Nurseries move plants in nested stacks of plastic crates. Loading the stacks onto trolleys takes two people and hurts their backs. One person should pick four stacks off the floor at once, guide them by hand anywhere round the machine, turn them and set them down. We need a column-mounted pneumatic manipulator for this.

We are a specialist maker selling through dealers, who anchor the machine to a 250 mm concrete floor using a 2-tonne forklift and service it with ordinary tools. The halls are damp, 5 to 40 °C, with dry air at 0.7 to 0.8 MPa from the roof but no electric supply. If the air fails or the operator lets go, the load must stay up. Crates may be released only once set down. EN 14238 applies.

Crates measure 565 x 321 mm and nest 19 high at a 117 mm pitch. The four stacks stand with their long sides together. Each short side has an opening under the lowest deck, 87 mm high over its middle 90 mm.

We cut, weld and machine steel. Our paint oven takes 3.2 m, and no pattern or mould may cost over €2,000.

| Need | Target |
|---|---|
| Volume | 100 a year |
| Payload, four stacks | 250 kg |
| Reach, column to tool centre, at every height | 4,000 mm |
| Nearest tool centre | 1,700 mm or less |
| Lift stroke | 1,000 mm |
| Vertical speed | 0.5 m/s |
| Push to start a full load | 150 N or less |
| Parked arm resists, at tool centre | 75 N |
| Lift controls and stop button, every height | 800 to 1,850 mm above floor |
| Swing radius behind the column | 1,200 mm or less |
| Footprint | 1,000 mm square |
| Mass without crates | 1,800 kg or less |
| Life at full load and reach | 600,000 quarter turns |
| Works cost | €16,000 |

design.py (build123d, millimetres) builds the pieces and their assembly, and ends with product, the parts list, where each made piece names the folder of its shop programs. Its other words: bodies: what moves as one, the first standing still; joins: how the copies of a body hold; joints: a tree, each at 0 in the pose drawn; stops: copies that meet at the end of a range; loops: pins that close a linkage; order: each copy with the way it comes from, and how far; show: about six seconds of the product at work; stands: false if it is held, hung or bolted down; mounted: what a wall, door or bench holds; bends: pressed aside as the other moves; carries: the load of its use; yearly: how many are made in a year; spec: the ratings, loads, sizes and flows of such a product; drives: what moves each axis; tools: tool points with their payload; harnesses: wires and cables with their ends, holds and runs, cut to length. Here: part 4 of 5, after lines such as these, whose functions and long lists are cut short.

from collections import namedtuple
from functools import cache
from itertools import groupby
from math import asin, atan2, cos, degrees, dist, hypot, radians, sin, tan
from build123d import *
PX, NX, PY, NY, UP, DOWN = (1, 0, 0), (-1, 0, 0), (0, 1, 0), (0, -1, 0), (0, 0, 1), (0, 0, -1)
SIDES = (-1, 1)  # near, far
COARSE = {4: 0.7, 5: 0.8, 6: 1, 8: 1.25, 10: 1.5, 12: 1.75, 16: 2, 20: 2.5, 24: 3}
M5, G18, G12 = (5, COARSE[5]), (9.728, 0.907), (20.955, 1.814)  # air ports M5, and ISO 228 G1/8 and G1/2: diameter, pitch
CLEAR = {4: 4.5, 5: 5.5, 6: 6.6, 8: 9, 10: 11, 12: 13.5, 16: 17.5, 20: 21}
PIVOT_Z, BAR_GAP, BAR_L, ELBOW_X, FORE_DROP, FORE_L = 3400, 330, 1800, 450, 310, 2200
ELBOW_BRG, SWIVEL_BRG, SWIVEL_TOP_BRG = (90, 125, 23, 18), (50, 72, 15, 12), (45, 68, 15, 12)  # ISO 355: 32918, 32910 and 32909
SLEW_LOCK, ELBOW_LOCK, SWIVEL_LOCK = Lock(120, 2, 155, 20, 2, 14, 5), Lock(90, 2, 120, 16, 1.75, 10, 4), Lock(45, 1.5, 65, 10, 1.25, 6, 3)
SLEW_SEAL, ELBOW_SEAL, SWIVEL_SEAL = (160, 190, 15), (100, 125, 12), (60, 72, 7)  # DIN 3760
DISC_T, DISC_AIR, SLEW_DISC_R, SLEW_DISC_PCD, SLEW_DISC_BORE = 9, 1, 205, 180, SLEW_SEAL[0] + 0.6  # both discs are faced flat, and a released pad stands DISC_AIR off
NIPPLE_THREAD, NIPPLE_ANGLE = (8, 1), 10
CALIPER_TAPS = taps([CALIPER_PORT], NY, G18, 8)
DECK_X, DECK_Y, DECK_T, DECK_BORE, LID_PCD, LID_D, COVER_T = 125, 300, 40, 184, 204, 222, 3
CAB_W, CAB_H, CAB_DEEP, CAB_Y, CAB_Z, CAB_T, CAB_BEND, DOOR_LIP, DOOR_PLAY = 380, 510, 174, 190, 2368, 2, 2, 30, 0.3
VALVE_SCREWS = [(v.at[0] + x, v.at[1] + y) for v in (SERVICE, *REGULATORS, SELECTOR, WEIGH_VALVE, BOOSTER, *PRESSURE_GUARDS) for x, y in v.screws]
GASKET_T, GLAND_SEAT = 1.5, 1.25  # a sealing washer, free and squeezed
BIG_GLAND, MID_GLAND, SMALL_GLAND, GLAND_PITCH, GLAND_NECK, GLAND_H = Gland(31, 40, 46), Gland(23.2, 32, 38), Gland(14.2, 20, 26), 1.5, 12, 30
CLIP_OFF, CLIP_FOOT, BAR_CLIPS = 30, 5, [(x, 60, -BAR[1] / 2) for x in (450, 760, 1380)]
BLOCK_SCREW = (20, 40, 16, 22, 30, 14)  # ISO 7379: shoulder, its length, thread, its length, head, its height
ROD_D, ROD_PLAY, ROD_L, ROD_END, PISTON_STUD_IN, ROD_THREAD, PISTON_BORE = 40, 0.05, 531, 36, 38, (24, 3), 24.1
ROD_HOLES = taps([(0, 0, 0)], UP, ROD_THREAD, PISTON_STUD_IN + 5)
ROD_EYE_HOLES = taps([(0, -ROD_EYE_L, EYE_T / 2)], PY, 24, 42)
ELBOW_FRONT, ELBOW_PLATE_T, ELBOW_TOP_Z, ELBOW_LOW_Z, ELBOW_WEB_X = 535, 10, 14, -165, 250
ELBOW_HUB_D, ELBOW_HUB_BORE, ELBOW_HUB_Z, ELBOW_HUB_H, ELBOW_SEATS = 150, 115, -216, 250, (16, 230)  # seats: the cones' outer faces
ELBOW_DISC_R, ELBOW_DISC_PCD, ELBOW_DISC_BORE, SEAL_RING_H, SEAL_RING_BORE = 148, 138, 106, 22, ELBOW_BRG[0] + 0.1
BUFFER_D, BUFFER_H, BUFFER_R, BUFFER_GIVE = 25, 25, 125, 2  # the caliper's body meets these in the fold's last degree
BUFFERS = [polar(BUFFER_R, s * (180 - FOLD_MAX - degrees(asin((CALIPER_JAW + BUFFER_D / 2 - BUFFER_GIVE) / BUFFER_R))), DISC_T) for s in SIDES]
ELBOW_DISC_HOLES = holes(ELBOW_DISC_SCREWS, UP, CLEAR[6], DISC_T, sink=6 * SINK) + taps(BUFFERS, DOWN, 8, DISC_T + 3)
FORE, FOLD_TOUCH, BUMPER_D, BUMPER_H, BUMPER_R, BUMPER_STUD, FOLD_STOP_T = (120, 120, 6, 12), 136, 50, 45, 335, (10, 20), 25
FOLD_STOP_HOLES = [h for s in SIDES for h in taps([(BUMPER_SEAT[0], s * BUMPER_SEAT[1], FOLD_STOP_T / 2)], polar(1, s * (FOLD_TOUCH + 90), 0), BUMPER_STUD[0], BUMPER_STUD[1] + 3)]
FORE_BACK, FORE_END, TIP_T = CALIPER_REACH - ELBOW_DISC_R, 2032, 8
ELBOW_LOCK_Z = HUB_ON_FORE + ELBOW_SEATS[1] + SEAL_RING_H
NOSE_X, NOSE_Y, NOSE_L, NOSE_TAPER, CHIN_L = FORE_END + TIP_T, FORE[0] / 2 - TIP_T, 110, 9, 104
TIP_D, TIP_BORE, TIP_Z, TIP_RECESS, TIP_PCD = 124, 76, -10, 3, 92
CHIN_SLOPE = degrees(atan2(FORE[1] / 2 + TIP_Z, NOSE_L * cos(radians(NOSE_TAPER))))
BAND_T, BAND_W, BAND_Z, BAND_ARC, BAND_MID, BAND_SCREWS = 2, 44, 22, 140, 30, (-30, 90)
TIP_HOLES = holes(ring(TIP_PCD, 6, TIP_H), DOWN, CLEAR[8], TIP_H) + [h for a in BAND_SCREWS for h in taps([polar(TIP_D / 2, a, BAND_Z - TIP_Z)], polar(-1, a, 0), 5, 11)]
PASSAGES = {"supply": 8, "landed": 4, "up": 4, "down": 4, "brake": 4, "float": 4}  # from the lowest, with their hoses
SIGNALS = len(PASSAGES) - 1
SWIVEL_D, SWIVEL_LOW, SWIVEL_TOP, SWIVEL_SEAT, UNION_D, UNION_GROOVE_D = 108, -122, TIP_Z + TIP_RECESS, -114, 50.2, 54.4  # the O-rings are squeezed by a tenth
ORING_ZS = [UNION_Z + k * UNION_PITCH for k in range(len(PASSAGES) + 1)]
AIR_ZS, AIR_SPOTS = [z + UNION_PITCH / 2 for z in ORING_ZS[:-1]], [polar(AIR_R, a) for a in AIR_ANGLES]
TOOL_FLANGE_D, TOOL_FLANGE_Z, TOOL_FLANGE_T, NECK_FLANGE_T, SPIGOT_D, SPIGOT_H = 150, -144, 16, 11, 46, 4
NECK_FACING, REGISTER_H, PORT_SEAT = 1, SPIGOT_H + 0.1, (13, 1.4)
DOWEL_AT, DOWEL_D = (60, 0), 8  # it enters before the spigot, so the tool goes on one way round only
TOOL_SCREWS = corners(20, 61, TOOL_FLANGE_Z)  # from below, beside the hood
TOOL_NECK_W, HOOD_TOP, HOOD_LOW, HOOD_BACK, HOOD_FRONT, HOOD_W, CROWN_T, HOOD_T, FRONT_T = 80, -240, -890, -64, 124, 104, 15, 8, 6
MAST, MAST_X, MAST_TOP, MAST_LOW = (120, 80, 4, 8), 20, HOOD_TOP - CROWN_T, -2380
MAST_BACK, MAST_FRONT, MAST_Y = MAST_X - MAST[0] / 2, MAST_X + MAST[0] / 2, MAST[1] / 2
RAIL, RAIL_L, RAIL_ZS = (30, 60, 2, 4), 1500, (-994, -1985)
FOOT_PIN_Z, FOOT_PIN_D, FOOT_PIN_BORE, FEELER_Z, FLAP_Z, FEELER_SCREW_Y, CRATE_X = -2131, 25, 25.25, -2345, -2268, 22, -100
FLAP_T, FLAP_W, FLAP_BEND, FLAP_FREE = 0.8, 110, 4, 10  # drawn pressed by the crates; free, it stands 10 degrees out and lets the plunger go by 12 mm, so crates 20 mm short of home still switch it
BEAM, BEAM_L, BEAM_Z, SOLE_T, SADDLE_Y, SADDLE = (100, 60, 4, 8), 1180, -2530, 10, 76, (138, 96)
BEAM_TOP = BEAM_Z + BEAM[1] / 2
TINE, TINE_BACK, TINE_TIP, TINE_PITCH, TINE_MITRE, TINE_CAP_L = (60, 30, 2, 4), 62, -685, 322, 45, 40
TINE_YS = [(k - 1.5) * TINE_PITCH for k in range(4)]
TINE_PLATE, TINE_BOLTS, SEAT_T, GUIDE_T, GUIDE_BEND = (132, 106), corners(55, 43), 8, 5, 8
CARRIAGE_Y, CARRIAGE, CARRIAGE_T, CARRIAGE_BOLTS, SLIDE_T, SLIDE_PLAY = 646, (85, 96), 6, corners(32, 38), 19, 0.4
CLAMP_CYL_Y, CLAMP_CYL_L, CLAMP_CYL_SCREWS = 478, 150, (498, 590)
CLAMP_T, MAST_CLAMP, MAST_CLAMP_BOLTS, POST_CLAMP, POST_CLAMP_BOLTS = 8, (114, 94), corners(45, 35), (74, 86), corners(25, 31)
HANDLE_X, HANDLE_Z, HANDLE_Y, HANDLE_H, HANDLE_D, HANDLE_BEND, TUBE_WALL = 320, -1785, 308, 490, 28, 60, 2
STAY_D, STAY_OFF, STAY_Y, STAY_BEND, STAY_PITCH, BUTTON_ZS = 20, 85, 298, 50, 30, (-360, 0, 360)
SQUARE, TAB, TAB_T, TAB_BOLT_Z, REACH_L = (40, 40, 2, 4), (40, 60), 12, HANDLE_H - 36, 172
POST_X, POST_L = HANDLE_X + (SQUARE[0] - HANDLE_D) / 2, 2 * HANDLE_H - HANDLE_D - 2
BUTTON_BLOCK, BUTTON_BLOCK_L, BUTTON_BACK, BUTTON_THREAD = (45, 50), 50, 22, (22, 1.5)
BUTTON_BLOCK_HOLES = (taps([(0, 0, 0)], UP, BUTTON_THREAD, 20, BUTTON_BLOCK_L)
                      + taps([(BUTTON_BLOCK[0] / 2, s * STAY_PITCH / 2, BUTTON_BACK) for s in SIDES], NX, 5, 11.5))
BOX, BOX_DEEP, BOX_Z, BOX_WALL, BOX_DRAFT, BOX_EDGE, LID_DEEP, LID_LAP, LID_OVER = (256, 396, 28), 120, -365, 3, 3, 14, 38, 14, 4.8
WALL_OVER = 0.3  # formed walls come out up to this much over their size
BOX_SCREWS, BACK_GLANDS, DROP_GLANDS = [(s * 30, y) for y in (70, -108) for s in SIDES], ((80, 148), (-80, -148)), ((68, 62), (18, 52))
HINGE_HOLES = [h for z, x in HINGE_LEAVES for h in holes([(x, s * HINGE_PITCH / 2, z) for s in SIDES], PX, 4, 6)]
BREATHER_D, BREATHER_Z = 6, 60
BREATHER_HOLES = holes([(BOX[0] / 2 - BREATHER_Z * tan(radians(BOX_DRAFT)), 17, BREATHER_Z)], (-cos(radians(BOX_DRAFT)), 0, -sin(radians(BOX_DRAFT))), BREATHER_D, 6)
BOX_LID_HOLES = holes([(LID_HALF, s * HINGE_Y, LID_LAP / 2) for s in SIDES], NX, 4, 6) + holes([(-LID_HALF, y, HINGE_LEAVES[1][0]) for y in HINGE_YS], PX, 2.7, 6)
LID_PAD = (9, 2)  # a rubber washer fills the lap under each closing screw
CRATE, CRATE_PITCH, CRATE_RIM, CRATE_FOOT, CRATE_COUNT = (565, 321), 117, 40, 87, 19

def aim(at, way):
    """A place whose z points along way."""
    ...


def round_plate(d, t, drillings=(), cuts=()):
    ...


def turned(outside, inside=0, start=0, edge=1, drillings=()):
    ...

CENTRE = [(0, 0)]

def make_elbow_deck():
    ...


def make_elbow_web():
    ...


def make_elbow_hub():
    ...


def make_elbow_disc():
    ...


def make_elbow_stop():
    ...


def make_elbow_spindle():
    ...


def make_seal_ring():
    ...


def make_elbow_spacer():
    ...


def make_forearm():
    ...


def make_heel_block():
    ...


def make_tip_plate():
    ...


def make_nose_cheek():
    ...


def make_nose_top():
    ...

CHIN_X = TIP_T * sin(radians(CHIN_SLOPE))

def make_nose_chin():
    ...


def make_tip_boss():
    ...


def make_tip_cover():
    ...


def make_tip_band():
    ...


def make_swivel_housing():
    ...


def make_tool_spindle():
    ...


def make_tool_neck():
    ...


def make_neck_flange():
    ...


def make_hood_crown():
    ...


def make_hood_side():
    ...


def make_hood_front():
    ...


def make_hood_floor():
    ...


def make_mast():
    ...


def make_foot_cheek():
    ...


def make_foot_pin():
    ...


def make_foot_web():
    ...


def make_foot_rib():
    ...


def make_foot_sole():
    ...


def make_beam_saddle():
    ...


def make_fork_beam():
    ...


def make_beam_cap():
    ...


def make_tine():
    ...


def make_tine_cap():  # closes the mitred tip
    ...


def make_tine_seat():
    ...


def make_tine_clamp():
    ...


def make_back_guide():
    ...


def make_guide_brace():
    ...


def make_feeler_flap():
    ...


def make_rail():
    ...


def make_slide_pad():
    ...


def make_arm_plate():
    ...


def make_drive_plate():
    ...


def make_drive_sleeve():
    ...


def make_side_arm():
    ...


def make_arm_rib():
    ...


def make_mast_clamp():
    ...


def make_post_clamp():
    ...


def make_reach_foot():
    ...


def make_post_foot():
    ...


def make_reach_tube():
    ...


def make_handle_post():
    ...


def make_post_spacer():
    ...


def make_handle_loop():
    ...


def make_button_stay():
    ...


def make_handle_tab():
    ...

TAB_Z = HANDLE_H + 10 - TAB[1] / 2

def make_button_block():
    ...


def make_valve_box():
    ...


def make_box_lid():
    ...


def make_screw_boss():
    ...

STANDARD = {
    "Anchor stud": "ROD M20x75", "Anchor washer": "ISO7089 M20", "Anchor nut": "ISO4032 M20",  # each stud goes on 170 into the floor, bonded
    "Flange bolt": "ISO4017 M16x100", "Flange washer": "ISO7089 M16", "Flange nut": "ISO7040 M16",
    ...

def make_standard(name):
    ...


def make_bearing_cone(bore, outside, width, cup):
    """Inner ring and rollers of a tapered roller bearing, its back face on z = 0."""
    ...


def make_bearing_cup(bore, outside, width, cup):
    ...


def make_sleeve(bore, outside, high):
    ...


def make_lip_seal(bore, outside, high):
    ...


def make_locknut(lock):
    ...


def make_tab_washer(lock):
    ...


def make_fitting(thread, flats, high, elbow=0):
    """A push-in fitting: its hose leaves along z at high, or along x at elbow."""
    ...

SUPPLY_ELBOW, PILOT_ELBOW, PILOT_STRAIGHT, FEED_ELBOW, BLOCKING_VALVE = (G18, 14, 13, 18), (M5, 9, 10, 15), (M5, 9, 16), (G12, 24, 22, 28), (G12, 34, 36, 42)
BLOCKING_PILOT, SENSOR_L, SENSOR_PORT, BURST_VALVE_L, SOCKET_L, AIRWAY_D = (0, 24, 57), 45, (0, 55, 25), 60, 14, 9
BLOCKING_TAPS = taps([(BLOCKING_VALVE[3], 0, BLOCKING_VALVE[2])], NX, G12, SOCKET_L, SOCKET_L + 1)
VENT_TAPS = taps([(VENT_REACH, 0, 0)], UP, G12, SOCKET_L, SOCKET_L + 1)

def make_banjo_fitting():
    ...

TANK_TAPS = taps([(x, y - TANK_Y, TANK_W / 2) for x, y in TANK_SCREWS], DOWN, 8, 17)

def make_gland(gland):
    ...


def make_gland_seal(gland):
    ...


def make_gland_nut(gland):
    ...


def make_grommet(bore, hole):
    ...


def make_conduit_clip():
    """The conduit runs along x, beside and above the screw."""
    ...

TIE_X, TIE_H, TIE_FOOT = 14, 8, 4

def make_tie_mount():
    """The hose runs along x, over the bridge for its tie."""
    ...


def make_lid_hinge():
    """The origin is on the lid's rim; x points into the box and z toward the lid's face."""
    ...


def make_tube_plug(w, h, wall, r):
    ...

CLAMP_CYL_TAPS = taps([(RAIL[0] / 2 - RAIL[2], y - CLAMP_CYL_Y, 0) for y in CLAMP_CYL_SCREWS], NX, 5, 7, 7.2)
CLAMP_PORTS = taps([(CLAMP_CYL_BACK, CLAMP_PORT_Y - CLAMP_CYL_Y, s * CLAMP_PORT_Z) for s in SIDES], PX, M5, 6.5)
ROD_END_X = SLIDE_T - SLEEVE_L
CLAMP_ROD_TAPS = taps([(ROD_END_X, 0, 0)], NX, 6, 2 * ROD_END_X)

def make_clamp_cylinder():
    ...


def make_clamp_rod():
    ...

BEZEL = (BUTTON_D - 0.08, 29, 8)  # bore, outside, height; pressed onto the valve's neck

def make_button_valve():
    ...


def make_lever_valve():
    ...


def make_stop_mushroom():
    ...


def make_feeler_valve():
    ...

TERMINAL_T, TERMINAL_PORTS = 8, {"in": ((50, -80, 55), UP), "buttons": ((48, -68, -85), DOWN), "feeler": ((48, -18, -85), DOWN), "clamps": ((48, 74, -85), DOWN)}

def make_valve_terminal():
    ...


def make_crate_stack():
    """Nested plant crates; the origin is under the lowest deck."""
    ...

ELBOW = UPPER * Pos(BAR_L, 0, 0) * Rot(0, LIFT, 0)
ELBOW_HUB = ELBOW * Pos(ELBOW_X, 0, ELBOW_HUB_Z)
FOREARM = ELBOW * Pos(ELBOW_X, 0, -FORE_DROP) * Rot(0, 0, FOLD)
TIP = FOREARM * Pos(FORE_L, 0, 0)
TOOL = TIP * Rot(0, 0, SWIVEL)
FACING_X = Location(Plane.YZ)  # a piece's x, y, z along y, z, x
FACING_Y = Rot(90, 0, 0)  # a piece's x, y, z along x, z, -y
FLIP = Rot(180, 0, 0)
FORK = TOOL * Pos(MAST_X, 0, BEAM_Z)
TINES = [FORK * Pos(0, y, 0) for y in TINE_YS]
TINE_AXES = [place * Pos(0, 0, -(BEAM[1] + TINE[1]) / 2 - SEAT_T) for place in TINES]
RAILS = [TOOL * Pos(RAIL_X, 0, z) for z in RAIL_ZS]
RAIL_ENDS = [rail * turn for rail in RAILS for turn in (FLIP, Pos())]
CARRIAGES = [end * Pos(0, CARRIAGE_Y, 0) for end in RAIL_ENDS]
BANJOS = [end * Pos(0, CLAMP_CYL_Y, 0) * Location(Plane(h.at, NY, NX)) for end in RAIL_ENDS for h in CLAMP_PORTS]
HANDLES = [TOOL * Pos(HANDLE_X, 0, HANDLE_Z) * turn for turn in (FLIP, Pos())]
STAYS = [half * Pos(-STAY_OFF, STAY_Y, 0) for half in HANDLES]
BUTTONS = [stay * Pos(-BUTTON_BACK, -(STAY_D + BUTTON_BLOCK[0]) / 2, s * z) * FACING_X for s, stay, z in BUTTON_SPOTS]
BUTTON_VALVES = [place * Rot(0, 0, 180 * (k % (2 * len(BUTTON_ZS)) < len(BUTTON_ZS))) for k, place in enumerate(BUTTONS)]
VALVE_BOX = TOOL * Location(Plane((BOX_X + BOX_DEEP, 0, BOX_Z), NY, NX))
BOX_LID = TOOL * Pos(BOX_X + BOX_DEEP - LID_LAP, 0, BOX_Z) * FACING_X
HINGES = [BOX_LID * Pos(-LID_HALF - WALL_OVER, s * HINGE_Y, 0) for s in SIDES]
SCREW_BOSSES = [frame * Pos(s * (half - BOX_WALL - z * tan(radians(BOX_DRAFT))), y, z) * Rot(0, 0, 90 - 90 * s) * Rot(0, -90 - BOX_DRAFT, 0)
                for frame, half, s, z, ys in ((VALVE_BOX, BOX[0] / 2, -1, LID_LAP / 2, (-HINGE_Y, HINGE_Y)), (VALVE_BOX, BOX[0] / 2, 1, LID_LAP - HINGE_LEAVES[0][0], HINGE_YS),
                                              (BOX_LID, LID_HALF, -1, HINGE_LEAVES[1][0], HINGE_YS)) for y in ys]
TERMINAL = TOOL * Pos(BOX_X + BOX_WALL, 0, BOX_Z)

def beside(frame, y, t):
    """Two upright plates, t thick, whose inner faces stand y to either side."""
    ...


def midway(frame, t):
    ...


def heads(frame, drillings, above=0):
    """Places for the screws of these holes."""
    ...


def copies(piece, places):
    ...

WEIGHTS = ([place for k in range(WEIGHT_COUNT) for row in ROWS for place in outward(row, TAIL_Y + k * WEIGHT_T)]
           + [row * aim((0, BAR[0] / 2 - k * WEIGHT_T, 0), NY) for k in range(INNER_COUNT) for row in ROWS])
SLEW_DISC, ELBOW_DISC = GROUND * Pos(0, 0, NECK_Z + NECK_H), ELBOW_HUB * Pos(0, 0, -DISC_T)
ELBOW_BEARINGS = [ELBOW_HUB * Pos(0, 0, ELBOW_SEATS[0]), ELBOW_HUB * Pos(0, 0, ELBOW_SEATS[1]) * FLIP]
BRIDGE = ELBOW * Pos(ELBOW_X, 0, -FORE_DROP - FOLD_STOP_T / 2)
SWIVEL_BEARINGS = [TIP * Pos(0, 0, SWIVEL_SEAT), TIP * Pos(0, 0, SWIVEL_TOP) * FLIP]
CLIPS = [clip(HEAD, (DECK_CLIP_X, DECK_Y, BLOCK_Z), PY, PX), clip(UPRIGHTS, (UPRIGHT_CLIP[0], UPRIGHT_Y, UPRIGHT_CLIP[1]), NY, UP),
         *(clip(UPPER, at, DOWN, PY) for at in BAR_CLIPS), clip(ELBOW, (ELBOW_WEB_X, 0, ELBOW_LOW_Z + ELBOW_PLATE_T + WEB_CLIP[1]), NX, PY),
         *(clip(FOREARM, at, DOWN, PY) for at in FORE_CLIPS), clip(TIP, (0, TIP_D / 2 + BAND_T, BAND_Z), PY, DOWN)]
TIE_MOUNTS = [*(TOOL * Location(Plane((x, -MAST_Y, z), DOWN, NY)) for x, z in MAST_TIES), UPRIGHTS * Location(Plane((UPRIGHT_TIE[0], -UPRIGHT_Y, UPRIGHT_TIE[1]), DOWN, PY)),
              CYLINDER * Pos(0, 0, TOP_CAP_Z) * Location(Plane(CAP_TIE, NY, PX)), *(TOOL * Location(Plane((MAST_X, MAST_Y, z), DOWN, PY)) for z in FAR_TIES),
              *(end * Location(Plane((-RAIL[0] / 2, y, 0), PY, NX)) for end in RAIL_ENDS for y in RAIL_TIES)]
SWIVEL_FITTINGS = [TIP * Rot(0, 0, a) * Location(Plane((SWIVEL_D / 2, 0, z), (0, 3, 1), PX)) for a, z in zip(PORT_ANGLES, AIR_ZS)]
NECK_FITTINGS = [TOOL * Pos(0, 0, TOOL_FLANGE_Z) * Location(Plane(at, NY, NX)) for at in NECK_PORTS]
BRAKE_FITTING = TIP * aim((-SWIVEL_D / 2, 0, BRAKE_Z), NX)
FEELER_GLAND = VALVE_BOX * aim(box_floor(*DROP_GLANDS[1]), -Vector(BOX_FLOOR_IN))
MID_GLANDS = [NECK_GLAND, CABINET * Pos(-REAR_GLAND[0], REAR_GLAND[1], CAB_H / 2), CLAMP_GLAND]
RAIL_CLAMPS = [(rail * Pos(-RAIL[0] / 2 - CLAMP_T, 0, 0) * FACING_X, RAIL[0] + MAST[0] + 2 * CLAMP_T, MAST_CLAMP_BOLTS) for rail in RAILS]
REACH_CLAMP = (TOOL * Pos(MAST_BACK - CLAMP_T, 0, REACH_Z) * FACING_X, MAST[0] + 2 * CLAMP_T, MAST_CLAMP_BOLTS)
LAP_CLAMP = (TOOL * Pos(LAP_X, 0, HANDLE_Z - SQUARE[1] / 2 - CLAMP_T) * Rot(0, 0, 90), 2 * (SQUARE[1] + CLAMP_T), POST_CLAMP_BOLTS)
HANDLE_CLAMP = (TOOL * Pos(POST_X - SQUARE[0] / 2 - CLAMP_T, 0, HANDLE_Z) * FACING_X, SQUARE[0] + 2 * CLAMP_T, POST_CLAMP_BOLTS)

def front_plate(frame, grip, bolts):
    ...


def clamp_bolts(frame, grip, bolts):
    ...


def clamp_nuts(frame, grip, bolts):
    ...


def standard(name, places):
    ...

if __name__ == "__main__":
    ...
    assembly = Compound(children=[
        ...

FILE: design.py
        *copies(make_elbow_deck(), [ELBOW * Pos(ELBOW_X, 0, z) for z in (ELBOW_LOW_Z, ELBOW_TOP_Z)]),  # Elbow deck
        ELBOW * Pos(ELBOW_WEB_X, 0, ELBOW_LOW_Z + ELBOW_PLATE_T) * FACING_X * make_elbow_web(),  # Elbow web-1
        ELBOW_HUB * make_elbow_hub(),  # Elbow hub-1
        ELBOW_DISC * make_elbow_disc(),  # Elbow disc-1
        *standard("Elbow disc screw", heads(ELBOW_DISC, ELBOW_DISC_HOLES[:6])),  # Elbow disc screw
        *copies(turned([(8, 0), (BUFFER_D, BUFFER_H)], start=-DISC_T), [ELBOW_DISC * Pos(at) for at in BUFFERS]),  # Elbow buffer
        BRIDGE * make_elbow_stop(),  # Elbow stop-1
        *copies(turned([(BUMPER_STUD[0], 0), (BUMPER_D, BUMPER_H)], start=-BUMPER_STUD[1]), heads(BRIDGE, FOLD_STOP_HOLES)),  # Fold bumper
        *copies(make_bearing_cone(*ELBOW_BRG), ELBOW_BEARINGS),  # Elbow cone
        *copies(make_bearing_cup(*ELBOW_BRG), ELBOW_BEARINGS),  # Elbow cup
        *copies(make_lip_seal(*ELBOW_SEAL), [ELBOW_HUB * Pos(0, 0, 1), ELBOW_HUB * Pos(0, 0, ELBOW_HUB_H - 1) * FLIP]),  # Elbow seal
        FOREARM * make_elbow_spindle(),  # Elbow spindle-1
        FOREARM * Pos(0, 0, FORE[1] / 2) * make_elbow_spacer(),  # Elbow spacer-1
        FOREARM * Pos(0, 0, ELBOW_LOCK_Z - SEAL_RING_H) * make_seal_ring(),  # Seal ring-1
        FOREARM * Pos(0, 0, ELBOW_LOCK_Z) * make_tab_washer(ELBOW_LOCK),  # Elbow tab washer-1
        FOREARM * Pos(0, 0, ELBOW_LOCK_Z + ELBOW_LOCK.washer) * make_locknut(ELBOW_LOCK),  # Elbow locknut-1
        FOREARM * make_forearm(),  # Forearm-1
        FOREARM * make_heel_block(),  # Heel block-1
        FOREARM * Pos(FORE_END, 0, 0) * FACING_X * make_tip_plate(),  # Tip plate-1
        *copies(make_nose_cheek(), [FOREARM * Pos(NOSE_X, s * NOSE_Y, 0) * Rot(0, 0, -s * NOSE_TAPER) * midway(Pos(0, s * TIP_T / 2, 0), TIP_T) for s in SIDES]),  # Nose cheek
        FOREARM * Pos(NOSE_X, 0, FORE[1] / 2 - TIP_T) * make_nose_top(),  # Nose top-1

        FOREARM * Pos(NOSE_X + CHIN_X, 0, 2 - FORE[1] / 2) * Rot(0, -CHIN_SLOPE, 0) * make_nose_chin(),  # Nose chin-1
        TIP * Pos(0, 0, TIP_Z) * make_tip_boss(),  # Tip boss-1
        TIP * Pos(0, 0, FORE[1] / 2) * make_tip_cover(),  # Tip cover-1
        TIP * Pos(0, 0, BAND_Z) * Rot(0, 0, BAND_MID) * make_tip_band(),  # Tip band-1
        *standard("Band screw", heads(TIP * Pos(0, 0, TIP_Z), TIP_HOLES[6:7], BAND_T)),  # Band screw
        *standard("Swivel screw", heads(TIP * Pos(0, 0, TIP_Z), TIP_HOLES[:6], COVER_T)),  # Swivel screw
        *copies(make_conduit_clip(), CLIPS),  # Conduit clip
        *standard("Clip screw", [place * Pos(0, 0, CLIP_FOOT) for place in CLIPS]),  # Clip screw
        *copies(make_tie_mount(), TIE_MOUNTS),  # Tie mount
        *standard("Tie screw", [place * Pos(0, 0, TIE_FOOT) for place in TIE_MOUNTS]),  # Tie screw
        TIP * make_swivel_housing(),  # Swivel housing-1
        SWIVEL_BEARINGS[0] * make_bearing_cone(*SWIVEL_BRG),  # Swivel cone-1
        SWIVEL_BEARINGS[0] * make_bearing_cup(*SWIVEL_BRG),  # Swivel cup-1
        SWIVEL_BEARINGS[1] * make_bearing_cone(*SWIVEL_TOP_BRG),  # Upper swivel cone-1
        SWIVEL_BEARINGS[1] * make_bearing_cup(*SWIVEL_TOP_BRG),  # Upper swivel cup-1
        TIP * Pos(0, 0, SWIVEL_LOW) * make_lip_seal(*SWIVEL_SEAL),  # Swivel seal-1
        *standard("Union O-ring", [TIP * Pos(0, 0, z) for z in ORING_ZS]),  # Union O-ring
        *copies(make_fitting(*SUPPLY_ELBOW), [SWIVEL_FITTINGS[0], NECK_FITTINGS[0]]),  # Elbow fitting
        *copies(make_fitting(*PILOT_ELBOW), SWIVEL_FITTINGS[1:] + NECK_FITTINGS[1:]),  # Pilot fitting
        BRAKE_FITTING * make_fitting(*PILOT_STRAIGHT),  # Straight fitting-1

        TOOL * make_tool_spindle(),  # Tool spindle-1
        TOOL * Pos(0, 0, SWIVEL_TOP) * make_tab_washer(SWIVEL_LOCK),  # Swivel tab washer-1
        TOOL * Pos(0, 0, SWIVEL_TOP + SWIVEL_LOCK.washer) * make_locknut(SWIVEL_LOCK),  # Swivel locknut-1
        *standard("Tool screw", [TOOL * Pos(x, y, z - NECK_FLANGE_T) * FLIP for x, y, z in TOOL_SCREWS]),  # Tool screw
        *standard("Port O-ring", [TOOL * Pos(*at, TOOL_FLANGE_Z - (SPIGOT_H + REGISTER_H + PORT_SEAT[1]) / 2) for at in AIR_SPOTS]),  # Port O-ring
        TOOL * Pos(*DOWEL_AT, TOOL_FLANGE_Z - NECK_FLANGE_T) * make_standard("Tool dowel"),  # Tool dowel-1
        TOOL * Pos(0, 0, TOOL_FLANGE_Z) * make_tool_neck(),  # Tool neck-1
        TOOL * Pos(0, 0, TOOL_FLANGE_Z - NECK_FLANGE_T) * make_neck_flange(),  # Neck flange-1
        TOOL * Pos(0, 0, MAST_TOP) * make_hood_crown(),  # Hood crown-1
        *copies(make_hood_side(), beside(TOOL * Pos(0, 0, MAST_TOP), MAST_Y, HOOD_T)),  # Hood side
        TOOL * Pos(HOOD_FRONT, 0, BOX_Z) * FACING_X * make_hood_front(),  # Hood front-1
        TOOL * Pos((HOOD_FRONT + MAST_FRONT) / 2, 0, HOOD_LOW) * make_hood_floor(),  # Hood floor-1
        TOOL * Pos(MAST_X, 0, MAST_LOW) * make_mast(),  # Mast-1
        *copies(make_foot_cheek(), beside(TOOL * Pos(MAST_X, 0, FOOT_PIN_Z), MAST_Y, HOOD_T)),  # Foot cheek
        midway(TOOL * Pos(MAST_X, 0, FOOT_PIN_Z), HOOD_W) * make_foot_pin(),  # Foot pin-1
        TOOL * Pos(MAST_X + 25, 0, BEAM_TOP + SOLE_T) * FACING_X * make_foot_web(),  # Foot web-1
        *copies(make_foot_rib(), [midway(TOOL * Pos(MAST_X + 15, s * (MAST_Y + HOOD_T), BEAM_TOP + SOLE_T) * Rot(0, 0, 90 * s), HOOD_T) for s in SIDES]),  # Foot rib
        TOOL * Pos(MAST_X, 0, BEAM_TOP) * make_foot_sole(),  # Foot sole-1
        *copies(make_beam_saddle(), beside(FORK, SADDLE_Y, HOOD_T)),  # Beam saddle
        FORK * FACING_Y * make_fork_beam(),  # Fork beam-1
        *copies(make_beam_cap(), beside(FORK, BEAM_L / 2, COVER_T)),  # Beam cap
        *copies(make_tine(), TINE_AXES),  # Tine
        *copies(make_tine_cap(), [place * Pos(TINE_TIP, 0, 0) * Rot(0, TINE_MITRE - 90, 0) * Pos(-TINE[2] / 2, 0, 0) * Rot(0, 0, 90) for place in TINE_AXES]),  # Tine cap
        *copies(make_tine_seat(), [place * Pos(0, 0, -BEAM[1] / 2 - SEAT_T) for place in TINES]),  # Tine seat
        *copies(make_tine_clamp(), [place * Pos(0, 0, BEAM[1] / 2) for place in TINES[1:3]]),  # Tine clamp
        *copies(make_back_guide(), [place * Pos(0, 0, BEAM[1] / 2) * FACING_Y for place in TINES[::3]]),  # Back guide
        *copies(make_guide_brace(), [midway(place * Pos(0, 0, BEAM[1] / 2), GUIDE_T) for place in TINES[::3]]),  # Guide brace
        *standard("Tine bolt", [place * Pos(*at, BEAM[1] / 2 + GUIDE_T) for place in TINES for at in TINE_BOLTS]),  # Tine bolt
        *copies(make_tube_plug(*TINE), [place * Pos(TINE_BACK, 0, 0) * FACING_X for place in TINE_AXES]),  # Tube plug
        *copies(make_tube_plug(*TINE), [end * Location(Plane((0, RAIL_L / 2, 0), UP, PY)) for end in RAIL_ENDS]),  # Tube plug
        TOOL * Pos(MAST_BACK, 0, FEELER_Z) * make_feeler_valve(),  # Feeler valve-1
        TOOL * Pos(MAST_BACK, 0, FLAP_Z) * FACING_Y * make_feeler_flap(),  # Feeler flap-1
        *standard("Feeler screw", [TOOL * aim((MAST_BACK - 4, s * FEELER_SCREW_Y, FEELER_Z), NX) for s in SIDES]),  # Feeler screw
        *standard("Flap screw", [TOOL * aim((MAST_BACK - FLAP_T, s * FEELER_SCREW_Y, FLAP_Z), NX) for s in SIDES]),  # Flap screw

        *copies(make_rail(), [rail * FACING_Y for rail in RAILS]),  # Rail
        *copies(make_mast_clamp(), [*(c[0] for c in RAIL_CLAMPS), *(front_plate(*c) for c in RAIL_CLAMPS), REACH_CLAMP[0]]),  # Mast clamp
        *standard("Rail bolt", [p for c in RAIL_CLAMPS for p in clamp_bolts(*c)]),  # Rail bolt
        *copies(make_clamp_cylinder(), [end * Pos(0, CLAMP_CYL_Y, 0) for end in RAIL_ENDS]),  # Clamp cylinder
        *standard("Clamp cylinder screw", [p for end in RAIL_ENDS for p in heads(end * Pos(0, CLAMP_CYL_Y, 0), CLAMP_CYL_TAPS, RAIL[2])]),  # Clamp cylinder screw
        *copies(make_clamp_rod(), CARRIAGES),  # Clamp rod
        *copies(make_banjo_fitting(), BANJOS),  # Banjo fitting
        *copies(make_slide_pad(), [c * Rot(0, 0, a) * Pos(-SLIDE_T, 0, 0) * FACING_X for a in (0, 180) for c in CARRIAGES]),  # Slide pad
        *copies(make_arm_plate(), [c * Pos(-SLIDE_T - CARRIAGE_T, 0, 0) * FACING_X for c in CARRIAGES]),  # Arm plate
        *copies(make_drive_plate(), [c * Pos(SLIDE_T, 0, 0) * FACING_X for c in CARRIAGES]),  # Drive plate
        *copies(make_side_arm(), [c * Pos(-SLIDE_T - CARRIAGE_T, 0, 0) for c in CARRIAGES]),  # Side arm
        *copies(make_arm_rib(), [c * Pos(-SLIDE_T - CARRIAGE_T, GUIDE_T / 2, -GUIDE_T / 2) for c in CARRIAGES]),  # Arm rib
        *standard("Carriage bolt", [c * aim((SLIDE_T + CARRIAGE_T, *at), PX) for c in CARRIAGES for at in CARRIAGE_BOLTS]),  # Carriage bolt
        *copies(make_drive_sleeve(), [c * aim((ROD_END_X, 0, 0), PX) for c in CARRIAGES]),  # Drive sleeve
        *standard("Drive screw", [c * aim((SLIDE_T + CARRIAGE_T, 0, 0), PX) for c in CARRIAGES]),  # Drive screw

        front_plate(*REACH_CLAMP) * make_reach_foot(),  # Reach foot-1
        HANDLE_CLAMP[0] * make_post_foot(),  # Post foot-1
        *copies(make_post_clamp(), [LAP_CLAMP[0], front_plate(*LAP_CLAMP), front_plate(*HANDLE_CLAMP)]),  # Post clamp
        *copies(make_reach_tube(), [front_plate(*REACH_CLAMP) * Pos(0, 0, CLAMP_T), HANDLE_CLAMP[0] * FLIP]),  # Reach tube
        *standard("Reach bolt", clamp_bolts(*REACH_CLAMP)),  # Reach bolt
        *standard("Lap bolt", clamp_bolts(*LAP_CLAMP)),  # Lap bolt
        *standard("Post bolt", clamp_bolts(*HANDLE_CLAMP)),  # Post bolt
        *standard("Clamp nut", [p for c in (*RAIL_CLAMPS, REACH_CLAMP, LAP_CLAMP, HANDLE_CLAMP) for p in clamp_nuts(*c)]),  # Clamp nut
        TOOL * Pos(POST_X, 0, HANDLE_Z) * make_handle_post(),  # Handle post-1
        *copies(make_post_spacer(), [half * aim((SQUARE[2] - HANDLE_D / 2, 0, TAB_BOLT_Z), PX) for half in HANDLES]),  # Post spacer
        *copies(make_handle_loop(), HANDLES),  # Handle loop
        *copies(make_button_stay(), STAYS),  # Button stay
        *copies(make_handle_tab(), [half * Pos(-HANDLE_D / 2 - TAB_T, 0, TAB_Z) * FACING_X for half in HANDLES]),  # Handle tab
        *standard("Tab bolt", [half * aim((SQUARE[0] - HANDLE_D / 2, 0, TAB_BOLT_Z), PX) for half in HANDLES]),  # Tab bolt
        *standard("Clamp nut", [half * aim((-HANDLE_D / 2 - TAB_T, 0, TAB_BOLT_Z), NX) for half in HANDLES]),  # Clamp nut
        *copies(make_button_block(), BUTTONS),  # Button block
        *standard("Button screw", [p for place in BUTTONS for p in heads(place, BUTTON_BLOCK_HOLES[1:], STAY_D)]),  # Button screw
        *copies(make_button_valve(), BUTTON_VALVES[:3:2]),  # Button valve
        *copies(make_button_valve(), BUTTON_VALVES[1::5]),  # Stop valve
        *copies(make_lever_valve(), BUTTON_VALVES[3::2]),  # Lever valve
        BUTTON_VALVES[4] * make_button_valve(),  # Brake valve-1
        *copies(make_sleeve(*BEZEL), [place * Pos(0, 0, BUTTON_BLOCK_L) for place in BUTTONS[:1] + BUTTONS[2:6]]),  # Button bezel
        *copies(make_stop_mushroom(), [place * Pos(0, 0, BUTTON_BLOCK_L + 4) for place in BUTTONS[1::5]]),  # Stop mushroom

        *copies(round_plate(18, GASKET_T, cuts=[(CENTRE, CLEAR[6])]), [VALVE_BOX * Pos(*at, BOX_DEEP) for at in BOX_SCREWS]),  # Box washer
        VALVE_BOX * make_valve_box(),  # Valve box-1
        BOX_LID * make_box_lid(),  # Box lid-1
        heads(VALVE_BOX, BREATHER_HOLES, WALL_OVER)[0] * make_grommet(2, BREATHER_D),  # Box breather-1
        *copies(make_screw_boss(), SCREW_BOSSES),  # Screw boss
        *copies(round_plate(*LID_PAD, cuts=[(CENTRE, 4)]), [place * Pos(0, 0, -BOX_WALL) * FLIP for place in SCREW_BOSSES[:2]]),  # Lid pad
        *copies(make_lid_hinge(), HINGES),  # Lid hinge
        *standard("Lid screw", heads(BOX_LID, BOX_LID_HOLES[:2]) + [p for place in HINGES for p in heads(place, HINGE_HOLES)]),  # Lid screw
        TERMINAL * make_valve_terminal(),  # Valve terminal-1
        *standard("Box screw", [TERMINAL * aim((TERMINAL_T, *at), PX) for at in BOX_SCREWS]),  # Box screw
        *copies(make_gland_seal(MID_GLAND), MID_GLANDS),  # Medium gland seal
        *copies(make_gland(MID_GLAND), [g * Pos(0, 0, GLAND_SEAT) for g in MID_GLANDS]),  # Medium gland
        *copies(make_gland_nut(MID_GLAND), [g * Pos(0, 0, -t) * FLIP for g, t in zip(MID_GLANDS, (BOX_WALL, CAB_T, BOX_WALL))]),  # Medium gland nut
        FEELER_GLAND * make_gland_seal(SMALL_GLAND),  # Small gland seal-1
        FEELER_GLAND * Pos(0, 0, GLAND_SEAT) * make_gland(SMALL_GLAND),  # Small gland-1
        FEELER_GLAND * Pos(0, 0, -BOX_WALL) * FLIP * make_gland_nut(SMALL_GLAND),  # Small gland nut-1
        *copies(make_crate_stack(), [TOOL * Pos(CRATE_X - CRATE[0] / 2, y, BEAM_Z - BEAM[1] / 2 - SEAT_T) for y in TINE_YS]),  # Crate stack
    ])


# ================================================================ the product
def spot(frame, *at):
    return [round(v, 3) for v in (frame * Pos(*at)).position]


def way(frame, direction):
    return [round(v, 6) for v in ((frame * Pos(*direction)).position - frame.position).normalized()]


def each(name, first, last=None, step=1):
    """Copies first to last of a piece, or 1 to first."""
    return [f"{name}-{k}" for k in range(first if last else 1, (last or first) + 1, step)]


def one(*names, k=1):
    return [f"{name}-{k}" for name in names]


def thread(male, size, start, end):
    d, pitch = size if isinstance(size, tuple) else (size, COARSE[size])
    return {"male": male, "d": d, "pitch": pitch, "from": [0, 0, start], "to": [0, 0, end]}


def tapped(drillings):
    return [{"male": False, "d": h.tap, "pitch": h.pitch, "from": list(h.at), "to": list(Vector(h.at) + Vector(h.along) * h.thread)} for h in drillings if h.tap]


def bought(name, material, finish, grams, *threads):
    return {"bought": name, "material": material, "finish": finish, "grams": grams, **({"threads": list(threads)} if threads else {})}


YELLOW, RED = "#d9b310 paint", "#c41e24 paint"  # RAL 1023 and RAL 3020
S355, S235, DC01, STAINLESS, CRMO, ALUMINIUM, IRON = "structural steel S355", "mild steel S235", "steel DC01", "stainless steel 304", "alloy steel 42CrMo4", "aluminium 6061-T6", "cast iron"
MADE = [
    (S355, YELLOW, "Base plate, Column, Strut, Flange, Slew post, Neck, Slew hub, Cylinder shelf, Cylinder lug, Caliper pad, Platform, Upright, Upright gusset, Stop cheek, "
                   "Cabinet bracket, Upper bar, Lower bar, Head boss, Elbow boss, Link trunnion, Stop trunnion, Link plate, Tail plate, Tail ear, Tail strap, Stop block, Head web, "
                   "Cylinder foot, Bottom cap, Rod eye, Elbow cheek, Elbow deck, Elbow web, Elbow hub, Elbow stop, Elbow spacer, Forearm, Heel block, Tip plate, Nose cheek, Nose top, Nose chin, Tip boss"),
    (S235, YELLOW, "Hub cover, Cover rim, Upright cover, Cover stud, Feed bracket, Feed socket, Tip cover, Tail spacer"),
    (IRON, YELLOW, "Weight"),
    (CRMO, YELLOW, "Elbow spindle"),
    (DC01, YELLOW, "Cabinet shell, Cabinet roof, Cabinet floor, Cabinet door, Cylinder guard"),
    (S355, RED, "Tool neck, Neck flange, Hood crown, Hood side, Hood front, Hood floor, Mast, Foot cheek, Foot pin, Foot web, Foot rib, Foot sole, Beam saddle, Fork beam, Handle tab"),
    (S235, RED, "Beam cap, Handle loop, Button stay"),
    (S355, "zinc steel", "Pivot spacer, Pin washer, Link washer, Reservoir hanger, Seal ring, Swivel housing, Head tube, Elbow tube, Centring ring"),
    (CRMO, "blackened steel", "Head pin, Elbow pin, Tail pin, Cylinder pin"),
    (CRMO, "chrome", "Piston rod, Tool spindle"),
    (STAINLESS, "stainless steel", "Slew disc, Elbow disc, Tip band, Tine, Tine cap, Tine seat, Tine clamp, Back guide, Guide brace, Rail, Mast clamp, Arm plate, Drive plate, Drive sleeve, Side arm, Arm rib, "
                                   "Post clamp, Reach tube, Handle post, Post spacer"),
    (STAINLESS, RED, "Reach foot, Post foot"),
    ("stainless spring steel 301", "stainless steel", "Feeler flap"),
    (ALUMINIUM, "aluminium", "Valve panel, Piston, Cylinder barrel, Piston spacer"),
    (ALUMINIUM, YELLOW, "Top cap"),
    (ALUMINIUM, RED, "Button block"),
    ("phosphor bronze", "bronze", "Rod guide"),
    ("acetal (POM)", "light grey plastic", "Slide pad"),
    ("ABS", "#cf2428 plastic", "Valve box, Box lid, Screw boss"),
]
pieces = {name: {"folder": name.lower().replace(" ", "_"), "material": material, "finish": finish} for material, finish, names in MADE for name in names.split(", ")}
pieces["Feeler flap"]["flexible"] = True
pieces["Piston rod"]["threads"] = [thread(True, ROD_THREAD, ROD_L + 6, ROD_L + ROD_END), *tapped(ROD_HOLES)]
pieces["Rod eye"]["threads"] = tapped(ROD_EYE_HOLES)
pieces.update({name: {"bought": size, "finish": "black rubber" if "ring" in name else "zinc steel"} for name, size in STANDARD.items()})
for joint, name, grams in (("Lower slew", "32928 140x190x32", 2550), ("Upper slew", "32024 X 120x180x38", 3300), ("Elbow", "32918 90x125x23", 840), ("Swivel", "32910 50x72x15", 190),
                           ("Upper swivel", "32909 45x68x15", 180)):
    pieces[f"{joint} cone"], pieces[f"{joint} cup"] = (bought(f"tapered roller bearing {name}", "bearing steel 100Cr6", "steel", share * grams) for share in (0.65, 0.35))
for joint, lock, size, grams in (("Slew", SLEW_LOCK, 24, 1080), ("Elbow", ELBOW_LOCK, 18, 560), ("Swivel", SWIVEL_LOCK, 9, 120)):
    pieces[f"{joint} locknut"] = bought(f"locknut DIN 981 KM{size}", "steel", "steel", grams, thread(False, lock[:2], 0, lock.high))
    pieces[f"{joint} tab washer"] = bought(f"tab washer DIN 5406 MB{size}", "steel", "steel", grams / 10)
for size, gland in (("Large", BIG_GLAND), ("Medium", MID_GLAND), ("Small", SMALL_GLAND)):
    pieces[f"{size} gland"] = bought(f"conduit gland M{gland.thread}x1.5", "PA6", "black plastic", gland.thread * 0.7, thread(True, (gland.thread, GLAND_PITCH), 0, -GLAND_NECK))
    pieces[f"{size} gland seal"] = bought(f"sealing washer for gland M{gland.thread}", "rubber NBR", "black rubber", 1)
    pieces[f"{size} gland nut"] = bought(f"conduit gland locknut M{gland.thread}x1.5", "PA6", "black plastic", gland.thread * 0.1, thread(False, (gland.thread, GLAND_PITCH), 0, 6))
PIPE_M5, PIPE_18, PIPE_12 = (thread(True, size, 0, -6 * size[1]) for size in (M5, G18, G12))
CLAMP_CYLINDER = "flat pneumatic cylinder, double-acting, bore 25, stroke 55, 10 bar"
pieces.update({
    "Pivot outer ring": bought("sealed spherical roller bearing BS2-2208-2RS 40x80x28", "bearing steel 100Cr6", "steel", 260),
    "Pivot inner ring": bought("sealed spherical roller bearing BS2-2208-2RS 40x80x28", "bearing steel 100Cr6", "steel", 320),
    "Slew seal": bought("shaft seal DIN 3760 160x190x15", "rubber NBR", "black rubber", 180),
    "Elbow seal": bought("shaft seal DIN 3760 100x125x12", "rubber NBR", "black rubber", 70),
    "Swivel seal": bought("shaft seal DIN 3760 60x72x7", "rubber NBR", "black rubber", 14),
    "Rod seal": bought("pneumatic rod lip seal 40x50x8", "rubber NBR", "black rubber", 5),
    "Piston seal": bought("low-friction piston lip seal 200x184x10", "rubber NBR", "black rubber", 40),
    "Piston band": {**bought("PTFE guide band 15 x 1.5, cut from the roll", "PTFE", "brown plastic", 30), "flexible": True},
    "Link bush": bought("wrapped plain bush ISO 3547 25x28x15", "bronze", "bronze", 14),
    "Eye bush": bought("wrapped plain bush ISO 3547 40x44x50", "bronze", "bronze", 100),
    "Stop eye bush": bought("wrapped plain bush ISO 3547 40x44x40", "bronze", "bronze", 80),
    "Weight washer": bought("thick washer DIN 7349 21x44x8", "steel", "zinc steel", 74),
    "Lift buffer": bought("polyurethane buffer ring 90x52x63, 90 Shore A", "TPU", "brown rubber", 320),
    "Stop bush": bought("polymer plain bush ISO 3547 25x28x50", "PA6", "dark grey plastic", 8),
    "Block screw": bought("shoulder screw ISO 7379 20x40 M16", "steel", "zinc steel", 200, thread(True, BLOCK_SCREW[2], -BLOCK_SCREW[1], -BLOCK_SCREW[1] - BLOCK_SCREW[3])),
    "Brake caliper": bought("disc brake caliper, spring-applied with 3 kN, released from 5 bar by tandem pistons of bore 63, floating pads, for a 9 mm disc", "aluminium", "aluminium", 2200, *tapped(CALIPER_TAPS)),
    "Elbow buffer": bought("rubber stop buffer 25x25 with M8 stud", "rubber NR", "grey plastic", 25, thread(True, 8, 0, -DISC_T)),
    "Fold bumper": bought("rubber stop buffer 50x45 with M10 stud, 70 Shore A", "rubber NR", "black rubber", 150, thread(True, BUMPER_STUD[0], 0, -BUMPER_STUD[1])),
    "Grease nipple": bought("grease nipple DIN 71412 M8x1", "steel", "zinc steel", 6, thread(True, NIPPLE_THREAD, 0, -6)),
    "Column plug": bought("snap-in blanking plug 25", "LDPE", "black plastic", 6),
    "Tube plug": bought("ribbed tube plug 60x30", "LDPE", "black plastic", 10),
    "Feed swivel": bought("air swivel coupling G1/2 with quick connector, 10 bar", "steel", "zinc steel", 450, PIPE_12),
    "Feed stem": bought("air swivel coupling G1/2 with quick connector, 10 bar", "steel", "zinc steel", 300),
    "Feed elbow": bought("push-in elbow G1/2 for 12 mm hose", "brass", "nickel", 70, PIPE_12),
    "Elbow fitting": bought("push-in swivel elbow G1/8 for 8 mm tube", "brass", "nickel", 18, PIPE_18),
    "Pilot fitting": bought("push-in swivel elbow M5 for 4 mm tube", "brass", "nickel", 6, PIPE_M5),
    "Straight fitting": bought("push-in fitting M5 for 4 mm tube", "brass", "nickel", 5, PIPE_M5),
    "Blocking valve": bought("air-piloted blocking valve G1/2, normally closed, tight both ways, with manual bleed, 10 bar", "brass", "nickel", 260, PIPE_12, *tapped(BLOCKING_TAPS)),
    "Load sensor": bought("pneumatic threshold sensor fitting G1/2, adjustable, signals at falling pressure, 10 bar", "brass", "nickel", 220, PIPE_12, thread(False, G12, SENSOR_L, SENSOR_L - SOCKET_L)),
    "Hose burst valve": bought("excess-flow shut-off valve G1/2 with push-in end for 12 mm hose, shuts at 850 l/min, 10 bar", "aluminium", "aluminium", 80, PIPE_12),
    "Pilot vessel": bought("air vessel 0.15 l with feet and a push-in port for 4 mm tube, 16 bar", "stainless steel 304", "stainless steel", 300),
    "Overspeed valve": bought("low-pressure excess-flow valve G1/2, banjo body, shuts at 260 l/min outward, 1.5 mm bypass, 10 bar", "aluminium", "aluminium", 220, PIPE_12, *tapped(VENT_TAPS)),
    "Vent silencer": bought("high-flow silencer G1/2", "aluminium", "aluminium", 80, PIPE_12),
    "Throttle elbow": bought("push-in swivel elbow G1/8 for 6 mm tube, with a fixed 2 mm orifice", "brass", "nickel", 18, PIPE_18),
    "Quick exhaust": bought("quick-exhaust valve G1/8 with silencer and push-in inlet for 4 mm tube", "aluminium", "aluminium", 25, PIPE_18),
    "Banjo fitting": bought("push-in banjo elbow M5 for 4 mm tube", "brass", "nickel", 8, PIPE_M5),
    "Reservoir": bought("air reservoir 2.5 l, 10 bar, with check valve, safety valve and drain", "aluminium", "grey paint", 4800, *tapped(TANK_TAPS)),
    "Service unit": bought("air service unit G1/2: 5 micron filter, lockable pressure limiter and distributor", "aluminium", "aluminium", 1100),
    "Regulator": bought("precision relieving regulator 0.1 to 8 bar with gauge", "aluminium", "dark grey paint", 400),
    "Selector valve": bought("air-piloted 3/3 poppet selector valve G1/8, spring-centred and shut in the middle, with a check valve from its first inlet to its outlet", "aluminium", "aluminium", 280),
    "Weigh valve": bought("air-piloted 2/2 poppet valve G1/8, normally open, shuts from 2.5 bar, on a sub-base with twin push-in ports", "aluminium", "aluminium", 300),
    "Booster": bought("volume booster 1:1, G1/2, 3000 l/min", "aluminium", "aluminium", 700),
    "Pressure guard": bought("3/2 pressure sequence valve G1/8, normally closed, adjustable 1 to 8 bar, with twin sensing ports", "aluminium", "aluminium", 260),
    "Valve terminal": bought("pneumatic logic terminal: two-hand control, bistable clamp valve with pilot checks, AND, OR and NOT elements, timer, multi-tube connectors", "aluminium", "aluminium", 2400),
    "Button valve": bought("3/2 push-button air valve, M22 neck", "PA6", "black plastic", 90, thread(True, BUTTON_THREAD, 0, 16)),
    "Stop valve": bought("3/2 latching stop-button air valve, normally open, M22 neck", "PA6", "black plastic", 90, thread(True, BUTTON_THREAD, 0, 16)),
    "Brake valve": bought("3/2 push-on, push-off air valve, M22 neck", "PA6", "black plastic", 90, thread(True, BUTTON_THREAD, 0, 16)),
    "Button bezel": bought("front ring for a 22 mm panel valve", "aluminium", "chrome", 6),
    "Lever valve": bought("5/3 toggle air valve, spring-centred and vented in the middle, M22 neck", "PA6", "black plastic", 110, thread(True, BUTTON_THREAD, 0, 16)),
    "Stop mushroom": bought("mushroom head 40 for the stop button", "ABS", "red plastic", 15),
    "Feeler valve": bought("3/2 plunger air valve, switches after 3 mm, 15 mm of overtravel", "aluminium", "dark grey paint", 150),
    "Clamp cylinder": bought(CLAMP_CYLINDER, "aluminium", "aluminium", 380, *tapped(CLAMP_CYL_TAPS + CLAMP_PORTS)),
    "Clamp rod": bought(CLAMP_CYLINDER, "steel", "steel", 100, *tapped(CLAMP_ROD_TAPS)),
    "Conduit clip": bought("conduit clip for size 23", "PA6", "grey plastic", 10),
    "Box washer": bought("sealing washer 6.6x18x1.5", "rubber NBR", "black rubber", 0.5),
    "Lid pad": bought("self-adhesive rubber washer 4x9x2", "rubber NBR", "black rubber", 0.2),

    "Lid hinge": bought("one-piece film hinge, 56 long", "PP", "#cf2428 plastic", 9),
    "Tie mount": bought("screw-on cable tie mount", "PA6", "black plastic", 2),
    "Hose grommet": bought("push-in grommet 13x20", "rubber", "black rubber", 2),
    "Tube grommet": bought("push-in grommet 6x10", "rubber", "black rubber", 1),
    "Box breather": bought("push-in breather grommet 2x6", "rubber", "light grey plastic", 0.4),
    "Crate stack": {**bought(f"stack of {CRATE_COUNT} plant crates 565 x 321", "PP", "#9a9fd4 plastic", 20000), "prop": True},
})

CLAMPS = ["upper near clamp", "upper far clamp", "lower near clamp", "lower far clamp"]
HANDLE_VALVES = ["Button valve-1", "Stop valve-1", "Button valve-2", "Lever valve-1", "Brake valve-1", "Lever valve-2", "Stop valve-2"]
HEAD_RINGS, ELBOW_RINGS = (1, 2, 5, 6), (3, 4, 7, 8)
bodies = {
    "column": [],
    "head": [*one("Slew hub", "Slew seal", "Lower slew cup", "Upper slew cup", "Grease nipple", "Cylinder shelf", "Caliper pad", "Brake caliper", "Platform", "Hub cover", "Feed bracket",
                  "Feed socket", "Feed swivel", "Feed elbow", "Reservoir hanger", "Reservoir", "Cabinet shell", "Cabinet roof", "Cabinet floor", "Cabinet door", "Valve panel",
                  "Service unit", "Selector valve", "Booster", "Hose grommet", "Tube grommet", "Large gland", "Large gland seal", "Large gland nut", "Cylinder pin", "Head web", "Pilot vessel", "Weigh valve", "Quick exhaust"),
             *one("Medium gland", "Medium gland seal", "Medium gland nut", k=2), "Tube grommet-4",
             *(c for name in ("Cylinder lug", "Caliper screw", "Upright", "Upright gusset", "Cover rim", "Upright cover", "Stop cheek", "Cabinet bracket", "Regulator", "Pressure guard", "Head pin",
                              "Head tube", "Vessel screw", "Conduit clip", "Clip screw") for c in each(name, 2)),
             *(c for name in ("Hub cover screw", "Door nut", "Door screw", "Cabinet screw", "Pin washer", "Pin screw") for c in each(name, 4)),
             *one("Tie mount", "Tie screw", k=6), *each("Cover stud", 8), *each("Cover screw", 8), *each("Hanger screw", 6), *each("Valve screw", len(VALVE_SCREWS)), *each("Pin washer", 11, 12), *each("Pin screw", 11, 12),
             *(c for k in HEAD_RINGS for c in one("Pivot inner ring", "Pivot spacer", "Centring ring", k=k))],
    "feed stem": ["Feed stem-1"],
    "upper bar": [*one("Upper bar", "Head boss", "Elbow boss", "Tail pin", "Tail strap"), *each("Pivot outer ring", 4), *each("Weight", len(WEIGHTS)), *each("Long stud", 4), *each("Inner nut", 8), *each("Weight nut", 8), *each("Weight washer", 12),
                  *(c for name in ("Link trunnion", "Link washer", "Link screw", "Tail plate", "Tail ear", "Tail spacer", "Strap bolt", "Strap nut") for c in each(name, 2)),
                  *each("Pin washer", 9, 10), *each("Pin screw", 9, 10), *each("Conduit clip", 3, 5), *each("Clip screw", 3, 5)],
    "lower bar": [*one("Lower bar", "Stop trunnion"), *one("Head boss", "Elbow boss", k=2), *each("Pivot outer ring", 5, 8), *each("Link trunnion", 3, 4), *each("Link washer", 3, 4), *each("Link screw", 3, 4),
                  *one("Pin washer", "Pin screw", k=13)],
    "near link": ["Link plate-1", "Link bush-1", "Link bush-3"],
    "far link": ["Link plate-2", "Link bush-2", "Link bush-4"],
    "stop block": ["Stop block-1", "Stop bush-1", *each("Block screw", 2)],
    "stop rod": ["Stop rod-1", "Rod eye-2", "Stop eye bush-1", *each("Stop nut", 4), "Jam nut-1"],
    "cylinder": [*one("Cylinder foot", "Eye bush", "Bottom cap", "Vent silencer", "Cylinder barrel", "Barrel O-ring", "Top cap", "Rod guide", "Rod seal", "Load sensor", "Blocking valve", "Hose burst valve"),
                 *one("Overspeed valve", "Throttle elbow"), *each("Lift buffer", 2), *one("Tie mount", "Tie screw", k=7), *each("Tie rod", 4), *each("Tie nut", 8), *each("Cylinder guard", 2), *each("Guard screw", 8)],
    "piston": [*one("Piston rod", "Piston stud", "Piston spacer", "Piston O-ring", "Piston washer", "Piston nut", "Rod eye"), "Eye bush-2",
               *(c for name in ("Piston", "Piston seal", "Piston band") for c in each(name, 2))],
    "elbow housing": [*one("Elbow hub", "Elbow web", "Elbow disc", "Elbow stop"), *each("Elbow disc screw", 6), *each("Pin washer", 5, 8), *each("Pin screw", 5, 8), *one("Conduit clip", "Clip screw", k=6),
                      *(c for name in ("Elbow cheek", "Elbow deck", "Elbow buffer", "Fold bumper", "Elbow cup", "Elbow seal", "Elbow pin", "Elbow tube") for c in each(name, 2)),
                      *(c for k in ELBOW_RINGS for c in one("Pivot inner ring", "Pivot spacer", "Centring ring", k=k))],
    "forearm": [*one("Forearm", "Elbow spacer", "Elbow spindle", "Seal ring", "Elbow tab washer", "Elbow locknut", "Heel block", "Tip plate", "Nose top", "Nose chin", "Tip boss", "Tip cover", "Tip band",
                     "Band screw", "Swivel housing", "Swivel seal", "Swivel cup", "Upper swivel cup", "Elbow fitting", "Straight fitting"), "Brake caliper-2", "Quick exhaust-2", *each("Caliper screw", 3, 4), *each("Elbow cone", 2), *each("Nose cheek", 2),
                *each("Swivel screw", 6), *each("Union O-ring", len(ORING_ZS)), *each("Pilot fitting", SIGNALS), *each("Conduit clip", 7, 10), *each("Clip screw", 7, 10), *each("Tube grommet", 2, 3)],
    "tool": [*one("Mast", "Tool spindle", "Swivel tab washer", "Swivel locknut", "Tool neck", "Hood crown", "Hood front", "Hood floor", "Foot pin", "Foot web", "Foot sole", "Fork beam",
                  "Feeler valve", "Feeler flap", "Reach foot", "Post foot", "Handle post", "Stop mushroom", "Valve box", "Box lid", "Valve terminal", "Medium gland", "Medium gland nut",
                  "Medium gland seal", "Small gland", "Small gland seal", "Small gland nut", "Swivel cone", "Upper swivel cone", "Neck flange", "Tool dowel", "Stop valve", "Brake valve", "Box breather"),
             *one("Large gland", "Large gland seal", "Large gland nut", "Elbow fitting", k=2), *one("Medium gland", "Medium gland seal", "Medium gland nut", k=3),
             *(c for name in ("Lever valve", "Button valve", "Hood side", "Foot cheek", "Foot rib", "Beam saddle", "Beam cap", "Tine clamp", "Back guide", "Guide brace", "Rail", "Reach tube", "Handle loop",
                              "Button stay", "Handle tab", "Post spacer", "Tab bolt", "Feeler screw", "Flap screw") for c in each(name, 2)),
             *(c for name in ("Tool screw", "Tine", "Tine cap", "Tine seat", "Clamp cylinder", "Reach bolt", "Lap bolt", "Post bolt", "Box washer", "Box screw", "Crate stack") for c in each(name, 4)),
             *each("Port O-ring", len(PASSAGES)), *each("Pilot fitting", SIGNALS + 1, 2 * SIGNALS), *each("Tine bolt", 16), *each("Tube plug", 8), *each("Mast clamp", 5), *each("Rail bolt", 8), *each("Clamp cylinder screw", 8),
             *each("Lid hinge", 2), *each("Lid pad", 2), *each("Lid screw", 10), *each("Screw boss", 10), *each("Tie mount", 5), *each("Tie screw", 5),
             *each("Post clamp", 3), *each("Clamp nut", 22), *one("Stop valve", "Stop mushroom", k=2), *each("Button block", 7), *each("Button screw", 14), *each("Button bezel", 5),
             *each("Banjo fitting", len(BANJOS)), *each("Tie mount", 8, len(TIE_MOUNTS)), *each("Tie screw", 8, len(TIE_MOUNTS))],
    **{name: [*one("Arm plate", "Drive plate", "Side arm", "Arm rib", "Drive sleeve", "Drive screw", "Clamp rod", "Slide pad", k=k), f"Slide pad-{k + 4}", *each("Carriage bolt", 4 * k - 3, 4 * k)]
       for k, name in enumerate(CLAMPS, 1)},
}


def joined(how, first, *others):
    return [[first, other, how] for other in others]


# MAG welds on the steel frames, fillets with a throat of 0.7 of the thinner wall, and bevelled right through at both ends of column and struts, the feet of neck and uprights, the forearm's root and the stop cheeks; TIG on stainless steel and sheet. No bead is drawn
# Legs are 5 at both ends of the tool neck, clear of its air ports, 10 at the struts and the uprights' feet, and 12 at most round the slew hub. The toes at the struts' tips are ground
joins = [
    *joined("weld", "Column-1", "Base plate-1", "Flange-1", *each("Strut", 4)), *joined("weld", "Base plate-1", *each("Strut", 4)),
    *joined("weld", "Flange-2", "Slew post-1", "Neck-1"), *joined("press", "Neck-1", "Slew post-1"), *joined("weld", "Head web-1", *each("Upright", 2)),
    *joined("weld", "Slew hub-1", "Cylinder shelf-1", "Platform-1", *each("Cabinet bracket", 2)), *joined("weld", "Cylinder shelf-1", "Caliper pad-1", *each("Cylinder lug", 2)),
    *joined("weld", "Platform-1", *each("Upright", 2), *each("Upright gusset", 2), *each("Stop cheek", 2)), *joined("weld", "Feed bracket-1", "Upright-1", "Feed socket-1"),
    *joined("weld", "Cabinet shell-1", "Cabinet roof-1", "Cabinet floor-1"), *joined("weld", "Bottom cap-1", "Cylinder foot-1"),
    *joined("weld", "Upper bar-1", "Head boss-1", "Elbow boss-1", *each("Link trunnion", 2), *each("Tail plate", 2)),
    *joined("weld", "Lower bar-1", "Head boss-2", "Elbow boss-2", "Stop trunnion-1", *each("Link trunnion", 3, 4)),
    *joined("weld", "Forearm-1", "Heel block-1", "Tip plate-1"), *joined("weld", "Tool neck-1", "Neck flange-1"), *joined("weld", "Nose top-1", "Tip plate-1", "Tip boss-1"),
    *joined("weld", "Hood crown-1", "Tool neck-1", "Mast-1", "Hood front-1"), *joined("weld", "Hood floor-1", "Mast-1"), *joined("weld", "Foot sole-1", "Fork beam-1", "Foot web-1"),
